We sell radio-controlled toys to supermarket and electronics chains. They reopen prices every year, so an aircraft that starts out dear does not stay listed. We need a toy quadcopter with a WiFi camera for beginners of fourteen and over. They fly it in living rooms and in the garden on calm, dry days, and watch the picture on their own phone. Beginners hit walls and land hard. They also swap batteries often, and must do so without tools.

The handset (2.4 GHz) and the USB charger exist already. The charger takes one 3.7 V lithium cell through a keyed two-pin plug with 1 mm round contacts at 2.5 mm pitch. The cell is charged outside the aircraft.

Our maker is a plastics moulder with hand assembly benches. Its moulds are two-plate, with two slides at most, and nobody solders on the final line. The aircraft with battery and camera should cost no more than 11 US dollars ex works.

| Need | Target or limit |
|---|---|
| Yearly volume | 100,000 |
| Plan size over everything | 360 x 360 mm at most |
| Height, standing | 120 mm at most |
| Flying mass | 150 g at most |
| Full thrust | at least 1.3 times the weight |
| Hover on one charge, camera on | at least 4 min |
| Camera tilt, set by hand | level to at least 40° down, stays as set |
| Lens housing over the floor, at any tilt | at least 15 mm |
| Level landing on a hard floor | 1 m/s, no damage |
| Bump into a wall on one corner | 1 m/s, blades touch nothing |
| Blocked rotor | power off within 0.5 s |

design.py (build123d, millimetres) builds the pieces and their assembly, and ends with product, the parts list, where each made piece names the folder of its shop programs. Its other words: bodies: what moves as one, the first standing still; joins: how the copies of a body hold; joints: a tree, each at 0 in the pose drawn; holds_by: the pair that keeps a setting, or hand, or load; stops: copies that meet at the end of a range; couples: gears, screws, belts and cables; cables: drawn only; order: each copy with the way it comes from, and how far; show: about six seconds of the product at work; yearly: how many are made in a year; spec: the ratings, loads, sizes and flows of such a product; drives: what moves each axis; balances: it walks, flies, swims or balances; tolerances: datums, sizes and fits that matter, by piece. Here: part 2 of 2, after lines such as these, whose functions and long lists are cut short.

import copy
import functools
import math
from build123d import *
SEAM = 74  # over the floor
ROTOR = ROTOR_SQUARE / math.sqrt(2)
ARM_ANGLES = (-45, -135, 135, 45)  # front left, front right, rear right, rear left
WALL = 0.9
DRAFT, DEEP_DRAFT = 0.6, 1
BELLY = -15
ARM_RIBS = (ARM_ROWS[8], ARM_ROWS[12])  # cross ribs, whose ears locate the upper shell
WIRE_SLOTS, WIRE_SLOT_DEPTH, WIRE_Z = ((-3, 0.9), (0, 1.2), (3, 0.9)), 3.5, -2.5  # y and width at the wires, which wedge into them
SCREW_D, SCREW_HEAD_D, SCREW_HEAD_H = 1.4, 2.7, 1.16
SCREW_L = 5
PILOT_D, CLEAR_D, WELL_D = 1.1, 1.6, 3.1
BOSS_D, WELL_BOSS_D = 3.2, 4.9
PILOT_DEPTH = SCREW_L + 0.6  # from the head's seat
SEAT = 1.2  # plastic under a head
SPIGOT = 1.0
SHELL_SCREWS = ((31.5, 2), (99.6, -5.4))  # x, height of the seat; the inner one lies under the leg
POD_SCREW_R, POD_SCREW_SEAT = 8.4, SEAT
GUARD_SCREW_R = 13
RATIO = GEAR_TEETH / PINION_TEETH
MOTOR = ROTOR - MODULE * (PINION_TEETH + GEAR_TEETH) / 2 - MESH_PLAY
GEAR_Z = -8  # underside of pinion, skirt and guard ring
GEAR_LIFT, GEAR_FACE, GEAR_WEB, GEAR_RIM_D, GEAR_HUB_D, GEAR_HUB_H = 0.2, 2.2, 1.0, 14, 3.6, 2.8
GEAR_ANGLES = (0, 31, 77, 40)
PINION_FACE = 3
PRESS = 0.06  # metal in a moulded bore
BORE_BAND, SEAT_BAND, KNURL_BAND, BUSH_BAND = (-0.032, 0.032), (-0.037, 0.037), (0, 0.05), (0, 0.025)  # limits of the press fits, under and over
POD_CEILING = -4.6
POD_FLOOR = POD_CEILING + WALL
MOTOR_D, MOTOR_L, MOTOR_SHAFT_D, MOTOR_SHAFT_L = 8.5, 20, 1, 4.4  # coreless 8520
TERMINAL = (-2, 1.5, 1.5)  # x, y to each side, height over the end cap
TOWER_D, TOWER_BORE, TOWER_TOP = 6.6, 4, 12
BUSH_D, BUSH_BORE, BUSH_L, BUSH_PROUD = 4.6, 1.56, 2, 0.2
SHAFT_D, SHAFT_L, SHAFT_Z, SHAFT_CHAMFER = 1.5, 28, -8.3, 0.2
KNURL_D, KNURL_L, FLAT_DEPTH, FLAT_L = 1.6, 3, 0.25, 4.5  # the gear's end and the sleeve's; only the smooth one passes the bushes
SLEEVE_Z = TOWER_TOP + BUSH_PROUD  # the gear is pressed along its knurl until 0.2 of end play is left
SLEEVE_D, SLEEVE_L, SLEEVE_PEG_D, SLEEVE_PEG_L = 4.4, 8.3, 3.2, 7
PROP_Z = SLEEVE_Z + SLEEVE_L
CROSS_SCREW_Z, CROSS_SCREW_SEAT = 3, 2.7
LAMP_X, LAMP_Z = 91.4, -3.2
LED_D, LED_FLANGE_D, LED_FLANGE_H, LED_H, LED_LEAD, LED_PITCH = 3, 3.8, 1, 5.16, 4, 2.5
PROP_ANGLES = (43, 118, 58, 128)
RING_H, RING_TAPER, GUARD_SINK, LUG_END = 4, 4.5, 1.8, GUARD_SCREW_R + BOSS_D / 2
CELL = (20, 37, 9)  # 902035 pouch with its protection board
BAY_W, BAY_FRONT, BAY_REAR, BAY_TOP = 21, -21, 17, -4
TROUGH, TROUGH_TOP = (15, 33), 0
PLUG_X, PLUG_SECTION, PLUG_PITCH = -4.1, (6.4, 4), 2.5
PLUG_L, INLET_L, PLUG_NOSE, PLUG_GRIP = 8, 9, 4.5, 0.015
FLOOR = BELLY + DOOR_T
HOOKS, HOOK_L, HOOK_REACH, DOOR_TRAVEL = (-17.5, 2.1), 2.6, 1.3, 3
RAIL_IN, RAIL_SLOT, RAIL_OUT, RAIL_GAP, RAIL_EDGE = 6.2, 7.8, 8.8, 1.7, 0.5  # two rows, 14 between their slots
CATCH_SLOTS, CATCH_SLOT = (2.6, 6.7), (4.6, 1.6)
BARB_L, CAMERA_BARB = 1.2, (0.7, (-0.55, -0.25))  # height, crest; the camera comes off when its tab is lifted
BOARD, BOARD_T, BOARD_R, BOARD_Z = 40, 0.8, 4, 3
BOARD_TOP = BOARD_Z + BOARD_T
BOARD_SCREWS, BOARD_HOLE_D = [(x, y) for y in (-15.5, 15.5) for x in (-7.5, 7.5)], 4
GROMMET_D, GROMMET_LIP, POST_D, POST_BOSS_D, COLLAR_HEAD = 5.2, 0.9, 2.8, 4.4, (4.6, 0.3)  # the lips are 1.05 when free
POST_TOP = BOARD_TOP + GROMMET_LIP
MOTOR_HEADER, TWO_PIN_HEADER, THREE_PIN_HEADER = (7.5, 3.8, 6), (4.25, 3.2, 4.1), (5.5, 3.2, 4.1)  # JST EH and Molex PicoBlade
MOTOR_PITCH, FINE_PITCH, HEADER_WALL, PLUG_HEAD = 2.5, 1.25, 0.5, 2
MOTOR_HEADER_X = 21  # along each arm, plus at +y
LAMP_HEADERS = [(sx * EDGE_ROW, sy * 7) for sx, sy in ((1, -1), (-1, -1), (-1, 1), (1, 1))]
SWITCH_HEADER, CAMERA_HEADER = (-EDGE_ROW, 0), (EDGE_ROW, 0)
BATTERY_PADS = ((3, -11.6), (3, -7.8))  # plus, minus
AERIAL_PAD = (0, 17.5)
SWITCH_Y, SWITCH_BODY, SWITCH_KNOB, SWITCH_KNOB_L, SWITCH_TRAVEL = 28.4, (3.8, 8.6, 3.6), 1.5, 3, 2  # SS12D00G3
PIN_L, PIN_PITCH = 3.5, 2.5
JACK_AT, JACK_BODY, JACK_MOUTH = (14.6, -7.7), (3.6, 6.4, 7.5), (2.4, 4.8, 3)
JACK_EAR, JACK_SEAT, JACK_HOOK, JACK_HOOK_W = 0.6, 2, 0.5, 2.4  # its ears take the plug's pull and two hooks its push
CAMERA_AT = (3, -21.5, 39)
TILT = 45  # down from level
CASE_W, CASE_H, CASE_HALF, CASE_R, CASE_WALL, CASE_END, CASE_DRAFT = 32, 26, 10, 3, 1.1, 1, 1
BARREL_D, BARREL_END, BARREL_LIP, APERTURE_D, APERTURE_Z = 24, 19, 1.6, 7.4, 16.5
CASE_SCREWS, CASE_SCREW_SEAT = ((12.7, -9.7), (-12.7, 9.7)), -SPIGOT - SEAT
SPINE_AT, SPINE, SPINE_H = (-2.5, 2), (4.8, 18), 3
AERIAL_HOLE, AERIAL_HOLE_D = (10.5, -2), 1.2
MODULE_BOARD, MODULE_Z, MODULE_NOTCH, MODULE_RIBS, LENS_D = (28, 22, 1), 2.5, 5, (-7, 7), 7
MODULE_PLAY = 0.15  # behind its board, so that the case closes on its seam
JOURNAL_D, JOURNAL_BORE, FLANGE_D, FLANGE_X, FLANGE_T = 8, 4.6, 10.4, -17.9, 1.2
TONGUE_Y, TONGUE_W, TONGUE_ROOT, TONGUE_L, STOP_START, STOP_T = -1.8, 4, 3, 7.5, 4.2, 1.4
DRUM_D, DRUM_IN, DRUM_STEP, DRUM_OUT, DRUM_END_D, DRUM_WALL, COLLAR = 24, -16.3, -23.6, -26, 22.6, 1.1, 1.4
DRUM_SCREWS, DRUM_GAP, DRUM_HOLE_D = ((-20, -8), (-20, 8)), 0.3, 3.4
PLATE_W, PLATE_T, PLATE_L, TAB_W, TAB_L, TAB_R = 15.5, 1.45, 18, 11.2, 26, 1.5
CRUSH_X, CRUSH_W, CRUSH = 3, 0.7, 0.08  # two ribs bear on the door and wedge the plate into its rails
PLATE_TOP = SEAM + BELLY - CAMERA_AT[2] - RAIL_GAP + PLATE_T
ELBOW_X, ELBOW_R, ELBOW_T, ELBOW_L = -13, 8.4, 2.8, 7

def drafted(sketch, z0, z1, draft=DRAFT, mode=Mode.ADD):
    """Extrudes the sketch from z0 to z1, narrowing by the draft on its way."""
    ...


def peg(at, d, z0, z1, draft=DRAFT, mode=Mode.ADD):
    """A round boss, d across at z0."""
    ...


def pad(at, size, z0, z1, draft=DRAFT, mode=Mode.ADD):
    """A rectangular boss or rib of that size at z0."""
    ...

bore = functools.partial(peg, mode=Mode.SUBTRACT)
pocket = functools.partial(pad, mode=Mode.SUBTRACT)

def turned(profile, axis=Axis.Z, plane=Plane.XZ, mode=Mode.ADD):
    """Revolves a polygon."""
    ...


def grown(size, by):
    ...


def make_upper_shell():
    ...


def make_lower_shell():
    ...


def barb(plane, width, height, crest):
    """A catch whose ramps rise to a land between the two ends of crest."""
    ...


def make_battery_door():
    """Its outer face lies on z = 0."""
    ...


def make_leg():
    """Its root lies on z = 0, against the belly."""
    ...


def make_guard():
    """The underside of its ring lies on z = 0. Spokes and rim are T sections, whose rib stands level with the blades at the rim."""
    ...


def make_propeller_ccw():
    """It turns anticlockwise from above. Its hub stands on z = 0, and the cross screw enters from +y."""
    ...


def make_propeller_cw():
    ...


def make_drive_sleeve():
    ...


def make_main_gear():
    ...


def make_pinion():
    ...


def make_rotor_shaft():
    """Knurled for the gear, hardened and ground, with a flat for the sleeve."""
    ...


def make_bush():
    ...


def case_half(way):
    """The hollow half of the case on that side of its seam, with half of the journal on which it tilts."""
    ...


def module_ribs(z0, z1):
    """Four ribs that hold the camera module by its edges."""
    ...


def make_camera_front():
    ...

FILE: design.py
def make_camera_back():
    with BuildPart() as back:
        add(case_half(-1))
        pad(SPINE_AT, SPINE, -CASE_HALF, -CASE_HALF - SPINE_H, 3)
        fillet(back.faces().sort_by(Axis.Z)[0].edges(), 1.2)
        pocket(SPINE_AT, grown(SPINE, -CASE_END), CASE_END - CASE_HALF, CASE_END - CASE_HALF - SPINE_H, 3)
        module_ribs(0, WALL / 2 - CASE_HALF)
        for x in MODULE_RIBS:
            for flank in (1, -1):
                pad((x, flank * (CASE_H / 2 - 2.1)), (CASE_WALL, 1.6), 0, MODULE_Z - MODULE_PLAY)
        for at in CASE_SCREWS:
            peg(at, WELL_BOSS_D, 0, WALL / 2 - CASE_HALF, -DRAFT)
            bore(at, WELL_D, CASE_SCREW_SEAT, -CASE_HALF, -DRAFT)
            bore(at, CLEAR_D, CASE_SCREW_SEAT, 0, 0)
            bore(at, BOSS_D + 0.15, -SPIGOT, 0, -3)
        bore(AERIAL_HOLE, AERIAL_HOLE_D, -CASE_HALF, CASE_END - CASE_HALF, 0)
        pad((FLANGE_X - FLANGE_T / 2, TONGUE_Y), (FLANGE_T, TONGUE_W), -TONGUE_ROOT, -TONGUE_L)  # ends the tilt
    return back.part


def drum_body(inset=0.0, inner_inset=0.0):
    """The whole drum, its ends crowned for draft."""
    lean = DRUM_D / 2 * math.tan(math.radians(DRAFT))
    near, far = DRUM_IN - inner_inset, DRUM_OUT + inset
    with BuildPart() as drum:
        step = DRUM_STEP + inset
        turned([(near, 0), (near, DRUM_D / 2 - inset), (step, DRUM_D / 2 - inset), (step, DRUM_END_D / 2 - inset), (far, DRUM_END_D / 2 - inset), (far, 0)], Axis.X, Plane.XY)
        with BuildSketch(Plane.XZ):
            Polygon((near, 0), (near - lean, DRUM_D / 2), (far + lean, DRUM_D / 2), (far, 0), (far + lean, -DRUM_D / 2), (near - lean, -DRUM_D / 2), align=None)
        extrude(amount=DRUM_D, both=True, mode=Mode.INTERSECT)
    return drum.part


def drum_bores():
    """The collar's bore, and the way out for the lead."""
    for x, d, length in ((DRUM_IN - COLLAR / 2, JOURNAL_D, COLLAR + 0.6), (DRUM_OUT, DRUM_HOLE_D, 3 * WALL)):
        with Locations((x, 0)):
            Cylinder(d / 2, length, rotation=(0, 90, 0), mode=Mode.SUBTRACT)


def make_drum_cap():
    """The front half of the drum. Its two screws draw it onto the camera's journal, which then stays as it is set."""
    with BuildPart() as bosses:
        for x, y in DRUM_SCREWS:
            peg((x, y), BOSS_D + 0.2, 0, DRUM_D / 2, -DRAFT)
            pad((x + 1.6, y + math.copysign(1.6, y)), (3.2, 3.2), 0, DRUM_D / 2, -DRAFT)
        add(drum_body(WALL / 2, WALL / 2), mode=Mode.INTERSECT)
    with BuildPart() as cap:
        add(drum_body())
        add(drum_body(DRUM_WALL, COLLAR), mode=Mode.SUBTRACT)
        add(bosses.part)
        split(bisect_by=Plane.XY.offset(DRUM_GAP))
        drum_bores()
        for at in DRUM_SCREWS:
            bore(at, PILOT_D, 0, PILOT_DEPTH - SEAT, 0)
    return cap.part


def make_camera_bracket():
    """The plate that slides into the door's rails, the elbow, and the rear half of the drum."""
    middle, lean = -CAMERA_AT[0], math.tan(math.radians(DRAFT))
    tongue_half = TONGUE_W / 2 - (TONGUE_L - TONGUE_ROOT) * lean
    lower_stop = TONGUE_Y - tongue_half - (TONGUE_L - STOP_START) * lean
    upper_stop = TONGUE_L * math.sin(math.radians(TILT)) + (TONGUE_Y + tongue_half) * math.cos(math.radians(TILT))
    with BuildPart() as plate:
        with BuildSketch(Plane.XZ.offset(-PLATE_TOP)) as plan:
            side = [(PLATE_W / 2, 0), (PLATE_W / 2 - PLATE_L * lean, -PLATE_L), (TAB_W / 2, -PLATE_L), (TAB_W / 2 - 0.1, -TAB_L)]
            Polygon(*[(middle - x, z) for x, z in side], *[(middle + x, z) for x, z in side[::-1]], align=None)
            fillet(plan.vertices().filter_by(lambda v: abs(v.X - middle) < RAIL_IN), TAB_R)
        extrude(amount=PLATE_T)
        split(bisect_by=Plane((0, PLATE_TOP - PLATE_T, 0), z_dir=(0, 1, lean)))
        barb(Plane((middle, PLATE_TOP, CAMERA_AT[1] - CATCH_SLOTS[0]), x_dir=(0, 0, -1), z_dir=(1, 0, 0)), CATCH_SLOT[0] - 0.6, *CAMERA_BARB)
        crest = PLATE_TOP + RAIL_GAP - PLATE_T + CRUSH
        for flank in (1, -1):
            with BuildSketch(Plane.YZ.offset(middle + flank * CRUSH_X)):
                Polygon((PLATE_TOP, -PLATE_L - 1), (crest, 1 - PLATE_L), (crest, -2), (PLATE_TOP, -1), align=None)
            extrude(amount=CRUSH_W / 2, both=True)
    with BuildSketch() as elbow:
        with Locations((ELBOW_X, PLATE_TOP - ELBOW_R)):
            Circle(ELBOW_R)
            Circle(ELBOW_R - ELBOW_T, mode=Mode.SUBTRACT)
            Rectangle(ELBOW_R, ELBOW_R, align=(Align.MAX, Align.MIN), mode=Mode.INTERSECT)
            with Locations((-ELBOW_R, 0)):
                Rectangle(ELBOW_T, 2, align=(Align.MIN, Align.MAX))
            with Locations((0, ELBOW_R)):
                Rectangle(-ELBOW_X, ELBOW_T, align=(Align.MIN, Align.MAX))
    with BuildPart() as fittings:
        for at in DRUM_SCREWS:
            peg(at, WELL_BOSS_D, 0, -DRUM_D / 2, -DRAFT)
        for y in (lower_stop - STOP_T / 2, upper_stop + STOP_T / 2):
            pad((FLANGE_X - FLANGE_T / 2 + 0.3, y), (FLANGE_T + 1, STOP_T), -STOP_START, -DRUM_D / 2, -DRAFT)
        add(drum_body(WALL / 2, WALL / 2), mode=Mode.INTERSECT)
    with BuildPart() as bracket:
        add(drum_body())
        drafted(elbow.sketch, 0, -ELBOW_L)
        add(drum_body(DRUM_WALL, COLLAR), mode=Mode.SUBTRACT)
        split(bisect_by=Plane.XY, keep=Keep.BOTTOM)
        add([fittings.part, plate.part])
        drum_bores()
        for at in DRUM_SCREWS:
            bore(at, WELL_D, -SEAT, -DRUM_D / 2, -DRAFT)
            bore(at, CLEAR_D, 0, -SEAT, 0)
    return bracket.part


def make_flight_board():
    with BuildPart() as board:
        with BuildSketch():
            RectangleRounded(BOARD, BOARD, BOARD_R)
            with Locations(*BOARD_SCREWS):
                Circle(BOARD_HOLE_D / 2, mode=Mode.SUBTRACT)
        extrude(amount=BOARD_T)
    return board.part


# ---- Bought parts
def make_screw():
    with BuildPart() as screw:
        r = SCREW_HEAD_D / 2
        turned([(0, -SCREW_L), (0.15, -SCREW_L), (SCREW_D / 2, 0.8 * SCREW_D - SCREW_L), (SCREW_D / 2, 0), (r, 0), (r, 0.67), (r - 0.4, SCREW_HEAD_H), (0, SCREW_HEAD_H)])
        for size in ((1.5, 0.35), (0.35, 1.5)):
            pocket((0, 0), size, SCREW_HEAD_H, 0.5, 0)
    return screw.part


def make_collar_screw():
    with BuildPart() as screw:
        add(make_screw())
        peg((0, 0), COLLAR_HEAD[0], 0, COLLAR_HEAD[1], 0)
    return screw.part


def make_motor():
    """Can and end cap; its front face lies on z = 0."""
    with BuildPart() as motor:
        peg((0, 0), MOTOR_D, 0, MOTOR_L, 0)
        chamfer(motor.edges().filter_by(GeomType.CIRCLE), 0.3)
        bore((0, 0), MOTOR_SHAFT_D + 0.04, 0, MOTOR_L - 3, 0)
        for flank in (1, -1):
            pad((TERMINAL[0], flank * TERMINAL[1]), (0.6, 1), MOTOR_L, MOTOR_L + TERMINAL[2], 0)
    return motor.part


def make_motor_shaft():
    with BuildPart() as shaft:
        peg((0, 0), MOTOR_SHAFT_D, -MOTOR_SHAFT_L, MOTOR_L - 3.05, 0)
    return shaft.part


def make_lamp():
    with BuildPart() as lamp:
        peg((0, 0), LED_D, 0, LED_H, 0)
        fillet(lamp.edges().sort_by(Axis.Z)[-1], LED_D / 2 - 0.1)
        peg((0, 0), LED_FLANGE_D, 0, LED_FLANGE_H, 0)
        for flank in (1, -1):
            pad((flank * LED_PITCH / 2, 0), (0.5, 0.5), 0, -LED_LEAD, 0)
    return lamp.part


def make_grommet():
    """As squeezed; the board's underside lies on z = 0."""
    with BuildPart() as grommet:
        peg((0, 0), BOARD_HOLE_D, 0, BOARD_T, 0)
        peg((0, 0), GROMMET_D, -GROMMET_LIP, 0, 0)
        peg((0, 0), GROMMET_D, BOARD_T, BOARD_T + GROMMET_LIP, 0)
        Hole(POST_D / 2)
    return grommet.part


def make_battery():
    with BuildPart() as battery:
        pad((0, 0), CELL[:2], 0, CELL[2], 0)
        fillet(battery.edges().filter_by(Axis.Y), 1.5)
    return battery.part


def keyed(size, tight=0.0):
    """A connector's mouth; two cut corners make it fit one way only."""
    with BuildSketch() as mouth:
        Rectangle(*grown(size, tight))
        chamfer(mouth.vertices().group_by(Axis.Y if size[0] > size[1] else Axis.X)[0], 0.5)
    return mouth.sketch


def socket_body(size, depth):
    """Its mouth lies on z = 0 and opens upward."""
    with BuildPart() as socket:
        pad((0, 0), size[:2], 0, -size[2], 0)
        extrude(keyed(grown(size, -HEADER_WALL)), -depth, mode=Mode.SUBTRACT)
    return socket.part


def plug_body(size, depth, length):
    """Its shoulder lies on z = 0, on the socket's mouth."""
    with BuildPart() as plug:
        pad((0, 0), size[:2], 0, length, 0)
        extrude(keyed(grown(size, -HEADER_WALL), PLUG_GRIP), 0.2 - depth)
    return plug.part


def make_battery_socket():
    return socket_body((*PLUG_SECTION, INLET_L), PLUG_NOSE)


def make_battery_plug():
    return plug_body(PLUG_SECTION, PLUG_NOSE, PLUG_L)


def header_pair(size):
    """An upright header for the board, and its plug."""
    return socket_body(size, size[2] - 1), plug_body(size, size[2] - 1, PLUG_HEAD)


def make_camera_socket():
    with BuildPart() as socket:
        pad((0, 0), JACK_BODY[:2], 0, JACK_BODY[2], 0)
        pad((0, 0), (JACK_BODY[0] + 2 * JACK_EAR, JACK_MOUTH[1]), JACK_SEAT, JACK_SEAT + 1, 0)
        extrude(keyed(JACK_MOUTH), JACK_MOUTH[2], mode=Mode.SUBTRACT)
    return socket.part


def make_camera_plug():
    with BuildPart() as plug:
        extrude(keyed(JACK_MOUTH, PLUG_GRIP), JACK_MOUTH[2])
        pad((0, 0), grown(JACK_MOUTH, 0.3), 0, -1.5, 0)
    return plug.part


def make_switch():
    """Its face lies on z = 0, the knob below."""
    with BuildPart() as switch:
        pad((0, 0), SWITCH_BODY[:2], 0, SWITCH_BODY[2], 0)
        pocket((0, 0), (SWITCH_KNOB + 0.1, SWITCH_KNOB + SWITCH_TRAVEL), 0, 2, 0)
        for y in (-PIN_PITCH, 0, PIN_PITCH):
            pad((0, y), (0.4, 0.6), SWITCH_BODY[2], SWITCH_BODY[2] + PIN_L, 0)
    return switch.part


def make_switch_knob():
    with BuildPart() as knob:
        pad((0, 0), (SWITCH_KNOB, SWITCH_KNOB), 1.95, -SWITCH_KNOB_L, 0)
    return knob.part


def make_camera_module():
    width, height, thickness = MODULE_BOARD
    with BuildPart() as module:
        pad((0, 0), (width, height), MODULE_Z, MODULE_Z + thickness, 0)
        for x, y in CASE_SCREWS:
            pocket((math.copysign(width / 2, x), math.copysign(height / 2, y)), (2 * MODULE_NOTCH, 2 * MODULE_NOTCH), 0, CASE_HALF, 0)
        pad((0, 0), (9, 9), MODULE_Z + thickness, CASE_HALF, 0)  # lens holder
        peg((0, 0), LENS_D, CASE_HALF, APERTURE_Z + 0.5, 0)
        bore((0, 0), LENS_D - 2, APERTURE_Z + 0.5, APERTURE_Z - 0.3, 60)
        pad((3, 0), (13, 13), MODULE_Z, MODULE_Z - 2, 0)  # WiFi radio under its shield
        pad((-7, 0), (3, 5), MODULE_Z, -1, 0)  # terminal of the lead
    return module.part


# ---- Places
AIRFRAME = Pos(0, 0, SEAM)
ARMS = [AIRFRAME * Rot(0, 0, angle) for angle in ARM_ANGLES]
HUBS = [arm * Pos(ROTOR, 0) for arm in ARMS]
MOTORS = [arm * Pos(MOTOR, 0, POD_FLOOR) for arm in ARMS]
ROTORS = [hub * Rot(0, 0, turn - angle) for hub, turn, angle in zip(HUBS, PROP_ANGLES, ARM_ANGLES)]
CAMERA = Pos(CAMERA_AT) * Rot(90, 0, 0)
CROSS_SCREW = Pos(0, CROSS_SCREW_SEAT, PROP_Z + CROSS_SCREW_Z) * Rot(-90, 0, 0)
FLIPPED = Rot(180, 0, 0)
SWITCH = AIRFRAME * Location(Plane((0, SWITCH_Y, -SWITCH_BODY[0] / 2), x_dir=(0, 0, 1), z_dir=(0, -1, 0)))
PLUG_Z = (FLOOR + CELL[2] + TROUGH_TOP) / 2
PLUG_Y = (PLUG_L - INLET_L) / 2
BATTERY_MOUTH = AIRFRAME * Pos(PLUG_X, PLUG_Y, PLUG_Z) * Rot(90, 0, 0)
MOTOR_MOUTHS = [arm * Pos(MOTOR_HEADER_X, 0, BOARD_TOP + MOTOR_HEADER[2]) * Rot(0, 0, 90) for arm in ARMS]
TWO_PIN_MOUTHS = [AIRFRAME * Pos(*at, BOARD_TOP + TWO_PIN_HEADER[2]) * Rot(0, 0, 90) for at in (*LAMP_HEADERS, SWITCH_HEADER)]
THREE_PIN_MOUTH = AIRFRAME * Pos(*CAMERA_HEADER, BOARD_TOP + THREE_PIN_HEADER[2]) * Rot(0, 0, 90)

if __name__ == "__main__":
    leg, guard, gear, pinion, shaft, bush, sleeve = make_leg(), make_guard(), make_main_gear(), make_pinion(), make_rotor_shaft(), make_bush(), make_drive_sleeve()
    propeller_cw, propeller_ccw = make_propeller_cw(), make_propeller_ccw()
    motor, motor_shaft, lamp, grommet, screw, collar_screw = make_motor(), make_motor_shaft(), make_lamp(), make_grommet(), make_screw(), make_collar_screw()
    (motor_header, motor_plug), (two_pin_header, two_pin_plug), (three_pin_header, three_pin_plug) = map(header_pair, (MOTOR_HEADER, TWO_PIN_HEADER, THREE_PIN_HEADER))
    assembly = Compound(children=[
        AIRFRAME * make_lower_shell(),  # Lower shell-1
        AIRFRAME * make_upper_shell(),  # Upper shell-1
        AIRFRAME * Pos(0, 0, BELLY) * make_battery_door(),  # Battery door-1
        *[arm * Pos(0, 0, BELLY) * leg for arm in ARMS],  # Leg
        *[hub * Pos(0, 0, GEAR_Z) * guard for hub in HUBS],  # Guard
        *[rotor * Pos(0, 0, PROP_Z) * propeller_cw for rotor in ROTORS[0::2]],  # Propeller CW
        *[rotor * Pos(0, 0, PROP_Z) * propeller_ccw for rotor in ROTORS[1::2]],  # Propeller CCW
        *[rotor * Pos(0, 0, SLEEVE_Z) * sleeve for rotor in ROTORS],  # Drive sleeve
        *[rotor * CROSS_SCREW * screw for rotor in ROTORS],  # Propeller screw
        *[rotor * Pos(0, 0, SHAFT_Z) * shaft for rotor in ROTORS],  # Rotor shaft
        *[hub * Pos(0, 0, GEAR_Z + GEAR_LIFT) * Rot(0, 0, turn) * gear for hub, turn in zip(HUBS, GEAR_ANGLES)],  # Main gear
        *[hub * Pos(0, 0, z) * bush for z in (POD_CEILING - BUSH_PROUD, SLEEVE_Z - BUSH_L) for hub in HUBS],  # Bush
        *[place * motor for place in MOTORS],  # Motor
        *[place * motor_shaft for place in MOTORS],  # Motor shaft
        *[place * Pos(0, 0, GEAR_Z - POD_FLOOR) * Rot(0, 0, 180 - turn * RATIO) * pinion for place, turn in zip(MOTORS, GEAR_ANGLES)],  # Pinion
        *[arm * Pos(LAMP_X, 0, LAMP_Z) * Rot(0, 0, 90) * FLIPPED * lamp for arm in ARMS[:2]],  # Green lamp
        *[arm * Pos(LAMP_X, 0, LAMP_Z) * Rot(0, 0, 90) * FLIPPED * lamp for arm in ARMS[2:]],  # Red lamp
        AIRFRAME * Pos(0, 0, BOARD_Z) * make_flight_board(),  # Flight board-1
        *[AIRFRAME * Pos(*at, BOARD_Z) * grommet for at in BOARD_SCREWS],  # Board grommet
        *[AIRFRAME * Pos(*at, POST_TOP) * collar_screw for at in BOARD_SCREWS],  # Board screw
        *[mouth * motor_header for mouth in MOTOR_MOUTHS],  # Motor header
        *[mouth * motor_plug for mouth in MOTOR_MOUTHS],  # Motor plug
        *[mouth * two_pin_header for mouth in TWO_PIN_MOUTHS],  # Two pin header
        *[mouth * two_pin_plug for mouth in TWO_PIN_MOUTHS],  # Two pin plug
        THREE_PIN_MOUTH * three_pin_header,  # Three pin header-1
        THREE_PIN_MOUTH * three_pin_plug,  # Three pin plug-1
        *[arm * Pos(x, 0, seat) * FLIPPED * screw for x, seat in SHELL_SCREWS for arm in ARMS],  # Shell screw
        *[hub * Pos(POD_SCREW_R, 0, POD_SCREW_SEAT) * screw for hub in HUBS],  # Pod screw
        *[hub * Pos(GUARD_SCREW_R, 0, GEAR_Z + GUARD_SINK) * FLIPPED * screw for hub in HUBS],  # Guard screw
        SWITCH * make_switch(),  # Switch-1
        SWITCH * Pos(0, SWITCH_TRAVEL / 2) * make_switch_knob(),  # Switch knob-1
        AIRFRAME * Pos(0, (BAY_FRONT + BAY_REAR) / 2, FLOOR) * make_battery(),  # Battery-1
        BATTERY_MOUTH * make_battery_socket(),  # Battery socket-1
        BATTERY_MOUTH * make_battery_plug(),  # Battery plug-1
        AIRFRAME * Pos(*JACK_AT, BELLY) * make_camera_socket(),  # Camera socket-1
        AIRFRAME * Pos(*JACK_AT, BELLY) * make_camera_plug(),  # Camera plug-1
        CAMERA * make_camera_bracket(),  # Camera bracket-1
        CAMERA * make_drum_cap(),  # Drum cap-1
        CAMERA * make_camera_front(),  # Camera front-1
        CAMERA * make_camera_back(),  # Camera back-1
        CAMERA * make_camera_module(),  # Camera module-1
        *[CAMERA * Pos(*at, CASE_SCREW_SEAT) * FLIPPED * screw for at in CASE_SCREWS],  # Case screw
        *[CAMERA * Pos(*at, -SEAT) * FLIPPED * screw for at in DRUM_SCREWS],  # Drum screw
    ])


# ---- Wiring
UP, DOWN, OUT, IN, AFT, AHEAD = (0, 0, 1), (0, 0, -1), (1, 0, 0), (-1, 0, 0), (0, 1, 0), (0, -1, 0)


def spot(place, *point):
    return [round(v, 2) for v in (place * Pos(*point)).position]


def way(place, *direction):
    return [round(v, 3) for v in ((place * Pos(*direction)).position - place.position).normalized()]


def wire(d, colour, place, *stations, moving=0):
    """A wire through (point, direction) stations; the first few may ride on the camera."""
    return {"d": d, "finish": colour + " plastic", "through": [["camera" if k < moving else "frame", spot(place, *at), way(place, *along)] for k, (at, along) in enumerate(stations)]}


def motor_wire(arm, flank, colour):
    top, plug, slot = POD_FLOOR + MOTOR_L + TERMINAL[2] - 0.4, BOARD_TOP + MOTOR_HEADER[2] + PLUG_HEAD, flank * WIRE_SLOTS[-1][0]
    return wire(0.9, colour, arm, ((MOTOR_HEADER_X, flank * MOTOR_PITCH / 2, plug), UP), ((MOTOR_HEADER_X + 3, flank * 1.6, plug + 2.9), (1, flank * 0.15, 0)), ((31.5, slot, 9.5), (1, 0, -1)), ((40.5, slot, 0.5), (1, 0, -0.6)),
                *[((x, slot, WIRE_Z), OUT) for x, *_ in ARM_RIBS], ((96, slot, -1), (1, 0, 0.3)), ((101.2, slot, 6), (0.1, 0, 1)), ((101.8, flank * 2.6, top - 3.2), UP),
                ((MOTOR + TERMINAL[0] - 0.3, flank * TERMINAL[1], top), (1, -flank * 0.3, 0)))


def lamp_wire(arm, mouth, pin, colour):
    """The pair passes the screw boss on the side where its plug is, and shares the middle slot of each rib."""
    x, y, z = (arm.inverse() * mouth * Pos(pin * FINE_PITCH / 2, 0, PLUG_HEAD)).position
    side = math.copysign(1, y)
    flank = side if math.copysign(1, y - (arm.inverse() * mouth).position.Y) == side else -side
    return wire(0.6, colour, arm, ((x, y, z), UP), ((x + 3, y, z + 2.5), OUT), ((31.5, side * 4.8 + flank * 0.35, 5), (1, -side * 0.25, -0.7)), ((42, side + flank * 0.3, -1), (1, -side * 0.3, -0.4)),
                *[((rib, flank * 0.3, WIRE_Z), OUT) for rib, *_ in ARM_RIBS], ((LAMP_X - 0.25, flank * LED_PITCH / 2, LAMP_Z + LED_LEAD - 0.4), OUT))


def battery_wires(k, colour):
    """The cell's lead and the board's, 30 to 40 long, lie in a loop in the trough; the mated pair lifts out with the cell."""
    pin, run = PLUG_X + (k - 0.5) * PLUG_PITCH, 6.3 - k * 1.4
    turn, cell_top, front, rear = (run - pin) / 2, FLOOR + CELL[2], PLUG_Y - PLUG_L, PLUG_Y + INLET_L
    low, high, (pad_x, pad_y) = cell_top + 0.7, TROUGH_TOP - 1.4, BATTERY_PADS[k]
    return [wire(1.3, colour, AIRFRAME, ((run - 3, BAY_REAR - 3, cell_top), (0.5, -1, 0.3)), ((run, 5, low), AHEAD), ((run, front, low), AHEAD), ((pin + turn, front - turn, low + 0.4), IN), ((pin, front, PLUG_Z), AFT)),
            wire(1.3, colour, AIRFRAME, ((pin, rear, PLUG_Z), AFT), ((pin + turn, rear + turn, high - 0.6), OUT), ((run, rear, high), AHEAD), ((run, 2, high), AHEAD),
                 ((run - 0.6, pad_y + 4.8, high), (-0.25, -1, 0)), ((pad_x, pad_y, BOARD_Z), UP))]


def camera_wires(k, colour):
    (x, y, z), s = CAMERA_AT, k - 1
    pin, plug = (JACK_AT[0], JACK_AT[1] + s * FINE_PITCH), (CAMERA_HEADER[0], CAMERA_HEADER[1] + s * FINE_PITCH, BOARD_TOP + THREE_PIN_HEADER[2] + PLUG_HEAD)
    return [wire(0.8, colour, Pos(), ((x - 8.5, y + s * 0.9, z), IN), ((x - CASE_W / 2, y + s * 0.9, z), IN), ((x + DRUM_OUT, y + s * 0.9, z), IN),
                 ((x + DRUM_OUT - 3.9 + s * 0.9, y + 4.4, z + 2), (-0.15, 1, 0.6)), ((-28 + s * 0.9, -8, 46.5), (0, 1, 0.4)),
                 ((-19, -0.5 - s * 0.9, 49 - s * 0.6), (1, 0, 0.2)), ((0, -4 - s * 0.9, 50.5), (1, -0.25, 0)), ((9.5, pin[1] + 1 - s * 1.2, 51 + s * 0.9), (1, -0.3, 0.2)), ((*pin, SEAM + BELLY - 1.5), UP), moving=2),
            wire(0.6, colour, AIRFRAME, ((*pin, BELLY + JACK_BODY[2]), UP), ((BOARD / 2 + 2.4, plug[1] - 3, BOARD_Z), (0, 0.4, 1)), ((BOARD / 2 + 2.4, plug[1], plug[2]), UP),
                 ((plug[0] + 2.6, plug[1], plug[2] + 2.6), IN), (plug, DOWN))]


def switch_wire(k):
    x, y, top = -k * PIN_PITCH, SWITCH_HEADER[1] + (0.5 - k) * FINE_PITCH, BOARD_TOP + TWO_PIN_HEADER[2] + PLUG_HEAD
    return wire(0.6, "red", AIRFRAME, ((x, SWITCH_Y - SWITCH_BODY[2] - PIN_L + 0.4, 0.2 - SWITCH_BODY[0] / 2), UP), ((x - 1, BOARD / 2 + 1.5, BOARD_TOP + 2), (-0.2, 0, 1)), ((x / 2 - 6, 13, top + 3 + k), (-0.5, -1, 0.1)),
                ((SWITCH_HEADER[0] + 3, y + 0.5, top + 2.6 + k), (-1, -0.3, 0)), ((SWITCH_HEADER[0], y, top), DOWN))


# Rails: the cell gives 3.7 V, 3.5 A in hover, 8 A at full throttle and 10 A at most, through the keyed plug (15 A peak) and two 22 AWG wires to the board.
#   Motors: 1.6 A each from that rail (1.9 on a full cell), through a 3 A plug, a 26 AWG pair in each arm, and a low-side MOSFET with a flyback diode.
#     The controller reads a shunt under each MOSFET and holds that motor to 2.4 A, its peak torque; after 0.3 s at that limit, a blocked rotor, it stops all four.
#   Lamps: 12 mA each from that rail, through a resistor each, a fifth MOSFET, a plug and a 30 AWG pair in each arm.
#   Switched rail, 0.3 A, all that passes the slide switch and its plug: camera (three-core lead: plus, trigger, ground) and the regulator.
#   3.0 V, 30 mA, from the regulator: controller, gyro and radio, all on the board. Switched off, the gate resistors hold motors and lamps off.
cables = [
    *[motor_wire(arm, flank, colour) for arm, pair in zip(ARMS, (("red", "blue"), ("white", "black")) * 2) for flank, colour in zip((1, -1), pair)],
    *[lamp_wire(arm, mouth, pin, colour) for arm, mouth in zip(ARMS, TWO_PIN_MOUTHS) for pin, colour in ((1, "red"), (-1, "blue"))],
    *battery_wires(0, "red"), *battery_wires(1, "black"),
    *camera_wires(0, "yellow"), *camera_wires(1, "black"), *camera_wires(2, "red"),
    switch_wire(0), switch_wire(1),
    wire(0.7, "white", AIRFRAME, ((*AERIAL_PAD, BOARD_TOP), UP), ((0, 13, 12), (0, -1, 0.6)), ((0, -4, 16), AHEAD)),  # control aerial, a quarter wave
    wire(0.7, "black", CAMERA, ((*AERIAL_HOLE, MODULE_Z), DOWN), ((*AERIAL_HOLE, -CASE_HALF), DOWN), ((15.5, -8, -13.5), (0.5, -1, 0.2)), ((15, -15, -5.5), (-0.8, -0.3, 0.6)),
         ((6, -15.5, -10), (-1, 0.3, -0.8)), ((-4, -10.5, -14), (-1, 0.6, 0)), moving=6),  # WiFi aerial
]

# ---- The product
ROTOR_NAMES = ("front left", "front right", "rear right", "rear left")
PROPELLERS = ("Propeller CW-1", "Propeller CCW-1", "Propeller CW-2", "Propeller CCW-2")
MOTOR_RATED, MOTOR_PEAK, MOTOR_RPM, GEAR_EFFICIENCY = 0.0012, 0.0018, 28000, 0.9  # N m, N m, under that load: a rotor then lifts 50 g
MOTOR_NAME = "coreless DC motor 8520, 3.7 V 1.6 A"  # sold in two senses of rotation, told by their leads; one name for both
SILVER, BLACK = "#d4d6d9 paint", "#141414 plastic"


def copies(name, count, first=1):
    return [f"{name}-{k}" for k in range(first, first + count)]


def made(folder, material, finish, **more):
    return {"folder": folder, "material": material, "finish": finish, **more}


def bought(name, material, finish, grams):
    return {"bought": name, "material": material, "finish": finish, "grams": grams}


def limits(d, band, *places):
    return {"features": [{"at": at, "d": round(d, 2), "size": band} for at in places]}


def put(names, direction, travel):
    return {"put": [names] if isinstance(names, str) else names, "from": list(direction), "travel": travel}


def spin(turns):
    return {f"{name} rotor": 360 * turns * (1 if k % 2 else -1) for k, name in enumerate(ROTOR_NAMES)}


HEADERS, PLUGS = ([*copies(f"Motor {half}", 4), *copies(f"Two pin {half}", 5), f"Three pin {half}-1"] for half in ("header", "plug"))
SCREW = {"bought": f"TAPPING {SCREW_D}x{SCREW_L}"}
product = {
    "name": "Toy quadcopter with WiFi camera",
    "yearly": 100000,
    "balances": True,

    "pieces": {
        "Lower shell": made("lower_shell", "ABS", BLACK),
        "Upper shell": made("upper_shell", "ABS", "#d6c31e paint", inside=BLACK),
        "Battery door": made("battery_door", "ABS", BLACK),
        "Leg": made("leg", "PP", BLACK),
        "Guard": made("guard", "PP", "#1c1c1e plastic"),
        "Propeller CW": made("propeller_cw", "PP", "#262628 plastic"),
        "Propeller CCW": made("propeller_ccw", "PP", "#262628 plastic"),
        "Drive sleeve": made("drive_sleeve", "acetal (POM)", "white plastic"),
        "Main gear": made("main_gear", "acetal (POM)", "white plastic"),
        "Pinion": made("pinion", "PA6", "white plastic"),
        "Rotor shaft": made("rotor_shaft", "stainless steel 420", "stainless steel"),
        "Bush": made("bush", "sintered bronze", "bronze"),
        "Flight board": made("flight_board", "FR4", "red plastic"),
        "Camera bracket": made("camera_bracket", "ABS", SILVER),
        "Drum cap": made("drum_cap", "ABS", SILVER),
        "Camera front": made("camera_front", "ABS", SILVER),
        "Camera back": made("camera_back", "ABS", SILVER),
        "Motor": bought(MOTOR_NAME, "steel", "nickel", 4.7),
        "Motor shaft": bought(MOTOR_NAME, "steel", "steel", 0.13),
        "Green lamp": {"bought": "LED 3", "finish": "green"},
        "Red lamp": {"bought": "LED 3", "finish": "red"},
        "Board grommet": bought("silicone grommet 2.8 x 5.2 x 2.9, for a 4 mm hole", "silicone", "grey rubber", 0.04),
        "Board screw": {**bought(f"collar-head tapping screw {SCREW_D} x {SCREW_L}", "steel", "zinc steel", 0.12), "threads": [{"male": True, "d": SCREW_D, "pitch": -0.45, "from": [0, 0, 0], "to": [0, 0, -SCREW_L]}]},
        "Switch": bought("slide switch SS12D00G3, 0.5 A", "steel", "nickel", 0.2),
        "Switch knob": bought("slide switch SS12D00G3, 0.5 A", "PA6", BLACK, 0.02),
        "Battery": bought("lithium polymer pouch battery 902035, 3.7 V 400 mAh 25C, with protection circuit and thermistor", "aluminium", "aluminium", 11),
        "Battery socket": bought("two-pin keyed socket with 1 mm banana contacts, 9 A, 15 A peak", "PA6", "red plastic", 0.35),
        "Battery plug": bought("two-pin keyed plug with 1 mm banana contacts, 9 A, 15 A peak", "PA6", "red plastic", 0.35),
        "Motor header": bought("keyed header JST B2B-EH-A, 2.5 pitch, 3 A", "PA6", "white plastic", 0.15),
        "Motor plug": bought("keyed plug JST EHR-2, 2.5 pitch, 3 A", "PA6", "white plastic", 0.12),
        "Two pin header": bought("keyed header PicoBlade 53047-0210, 1.25 pitch, 1 A", "PA6", "white plastic", 0.04),
        "Two pin plug": bought("keyed plug PicoBlade 51021-0200, 1.25 pitch, 1 A", "PA6", "white plastic", 0.04),
        "Three pin header": bought("keyed header PicoBlade 53047-0310, 1.25 pitch, 1 A", "PA6", "white plastic", 0.05),
        "Three pin plug": bought("keyed plug PicoBlade 51021-0300, 1.25 pitch, 1 A", "PA6", "white plastic", 0.05),
        "Camera socket": bought("three-pin keyed panel socket, 1.25 pitch, 1 A", "PA6", "white plastic", 0.15),
        "Camera plug": bought("three-pin keyed plug, 1.25 pitch, 1 A", "PA6", "white plastic", 0.1),
        "Camera module": bought("WiFi camera module 640 x 480 with lens, 3.7 V 250 mA", "FR4", BLACK, 3),
        **{f"{name} screw": SCREW for name in ("Propeller", "Shell", "Pod", "Guard", "Case", "Drum")},
    },
    "bodies": {
        "frame": ["Lower shell-1"],
        **{f"{name} rotor": [PROPELLERS[k], *(f"{piece}-{k + 1}" for piece in ("Drive sleeve", "Propeller screw", "Rotor shaft", "Main gear"))] for k, name in enumerate(ROTOR_NAMES)},
        **{f"{name} motor": [f"Motor shaft-{k}", f"Pinion-{k}"] for k, name in enumerate(ROTOR_NAMES, 1)},
        "camera": ["Camera front-1", "Camera back-1", "Camera module-1", *copies("Case screw", 2)],
        "switch": ["Switch knob-1"],
    },
    "joins": [
        *[[f"{inner}-{k}", f"{outer}-{k}", "press"] for inner, outer in (("Rotor shaft", "Main gear"), ("Rotor shaft", "Drive sleeve"), ("Motor shaft", "Pinion")) for k in range(1, 5)],
        *[[part, "Lower shell-1", "press"] for part in copies("Bush", 8) + copies("Motor", 4)],
        *[[part, "Lower shell-1", "snap"] for part in (*copies("Leg", 4), *copies("Guard", 4), "Camera socket-1")],
        *[[part, "Lower shell-1", "glue"] for part in copies("Green lamp", 2) + copies("Red lamp", 2)],
        *[[header, "Flight board-1", "solder"] for header in HEADERS],
        # The plugs hold by the spring of their contacts and are pulled by hand
        *[[plug, header, "press"] for plug, header in zip(PLUGS, HEADERS)],
        ["Battery plug-1", "Battery socket-1", "press"],
        ["Camera plug-1", "Camera socket-1", "press"],
        ["Camera module-1", "Camera front-1", "press"],
        ["Battery door-1", "Lower shell-1", "snap"],
        ["Camera bracket-1", "Battery door-1", "snap"],
    ],
    "tolerances": {
        "Pinion": limits(MOTOR_SHAFT_D - PRESS, BORE_BAND, (0, 0, PINION_FACE / 2)),
        "Main gear": limits(KNURL_D - PRESS, BORE_BAND, (0, 0, GEAR_HUB_H / 2)),
        "Drive sleeve": limits(SHAFT_D - PRESS, BORE_BAND, (0, 0, SLEEVE_L / 4)),
        "Rotor shaft": limits(KNURL_D, KNURL_BAND, (0, 0, KNURL_L / 2)),
        "Bush": limits(BUSH_D, BUSH_BAND, (0, 0, BUSH_L / 2)),
        "Lower shell": limits(BUSH_D - PRESS, SEAT_BAND, *[spot(Rot(0, 0, angle), ROTOR, 0, z) for angle in ARM_ANGLES for z in (POD_CEILING + BUSH_L / 2, TOWER_TOP - BUSH_L / 2)]),
    },
    "joints": [
        *[{"name": f"{name} rotor", "type": "hinge", "on": "frame", "moves": f"{name} rotor", "at": spot(hub, 0, 0, 0), "axis": UP} for name, hub in zip(ROTOR_NAMES, HUBS)],
        *[{"name": f"{name} motor", "type": "hinge", "on": "frame", "moves": f"{name} motor", "at": spot(place, 0, 0, 0), "axis": UP} for name, place in zip(ROTOR_NAMES, MOTORS)],
        {"name": "camera tilt", "type": "hinge", "on": "frame", "moves": "camera", "at": CAMERA_AT, "axis": OUT, "range": [0, TILT], "holds_by": ["Drum cap-1", "Camera front-1"]},
        {"name": "switch", "type": "slide", "on": "frame", "moves": "switch", "at": spot(SWITCH, 0, 0, 0), "axis": OUT, "range": [0, SWITCH_TRAVEL], "holds_by": ["Switch-1", "Switch knob-1"]},
    ],
    "stops": [
        *[{"joint": "camera tilt", "at": end, "between": ["Camera back-1", "Camera bracket-1"]} for end in (0, TILT)],
        *[{"joint": "switch", "at": end, "between": ["Switch knob-1", "Switch-1"]} for end in (0, SWITCH_TRAVEL)],
    ],
    "couples": [{"follows": f"{name} motor", "drive": f"{name} rotor", "ratio": -RATIO, "between": [f"Pinion-{k}", f"Main gear-{k}"]} for k, name in enumerate(ROTOR_NAMES, 1)],
    "drives": [{"joint": f"{name} rotor", "by": [f"Motor-{k}", f"Motor shaft-{k}"], "rated": round(MOTOR_RATED * RATIO * GEAR_EFFICIENCY, 4), "peak": round(MOTOR_PEAK * RATIO * GEAR_EFFICIENCY, 4),
                "speed": round(MOTOR_RPM * 6 / RATIO), "brake": False} for k, name in enumerate(ROTOR_NAMES, 1)],
    "cables": cables,
    "order": [
        {"put": ["Lower shell-1"]},
        put(copies("Bush", 4), DOWN, 8),
        put(copies("Bush", 4, 5), UP, 6),
        *[step for k in range(1, 5) for step in (
            {"group": f"shaft {k}", "steps": [{"put": [f"Main gear-{k}"]}, put(f"Rotor shaft-{k}", UP, 6)]},
            put(f"@shaft {k}", DOWN, 32),
            put(f"Drive sleeve-{k}", UP, 12),
            {"group": f"motor {k}", "steps": [{"put": [f"Motor-{k}", f"Motor shaft-{k}"]}, put(f"Pinion-{k}", DOWN, 6)]},
            put(f"@motor {k}", UP, 20))],
        put(copies("Green lamp", 2) + copies("Red lamp", 2), UP, 12),
        put(["Switch-1", "Switch knob-1"], UP, 20),
        put("Camera socket-1", UP, 12),
        {"group": "board", "steps": [{"put": ["Flight board-1"]}, put(HEADERS, UP, 8), put(copies("Board grommet", 4), UP, 5)]},
        put("@board", UP, 15),
        put(copies("Board screw", 4), UP, 10),
        put(PLUGS, UP, 8),
        put("Upper shell-1", UP, 35),
        put(copies("Shell screw", 8), DOWN, 25),
        put(copies("Pod screw", 4), UP, 12),
        put(copies("Guard", 4), DOWN, 10),
        put(copies("Guard screw", 4), DOWN, 10),
        put(list(PROPELLERS), UP, 12),
        *[put(f"Propeller screw-{k}", way(rotor, *AFT), 10) for k, rotor in enumerate(ROTORS, 1)],
        put(copies("Leg", 4), DOWN, 15),
        {"group": "battery lead", "steps": [{"put": ["Battery socket-1"]}, put("Battery plug-1", AHEAD, 6)]},
        put("@battery lead", DOWN, 20),
        put("Battery-1", DOWN, 14),
        {"put": ["Battery door-1"], "path": [[0, DOOR_TRAVEL, 0], [0, 0, -8]]},
        {"group": "camera", "steps": [
            {"put": ["Camera front-1"]},
            put("Camera module-1", AFT, 22),
            put("Camera back-1", AFT, 10),
            put(copies("Case screw", 2), AFT, 16),
            put("Camera bracket-1", AFT, 16),
            put("Drum cap-1", AHEAD, 14),
            put(copies("Drum screw", 2), AFT, 16)]},
        {"put": ["@camera"], "path": [[0, -11, 0], [0, 0, -10]]},
        put("Camera plug-1", DOWN, 4.5),
    ],
    "show": [
        {"light": True, "seconds": 0.5},
        {"move": {"camera tilt": TILT, **spin(1)}, "seconds": 1.5},
        {"move": spin(5), "seconds": 2.5, "steady": True},
        {"move": {"camera tilt": 0, **spin(8)}, "seconds": 1.5, "steady": True},
    ],
    "spec": {"size": [320, 320, None], "grams": 115, "volts": 3.7},
}
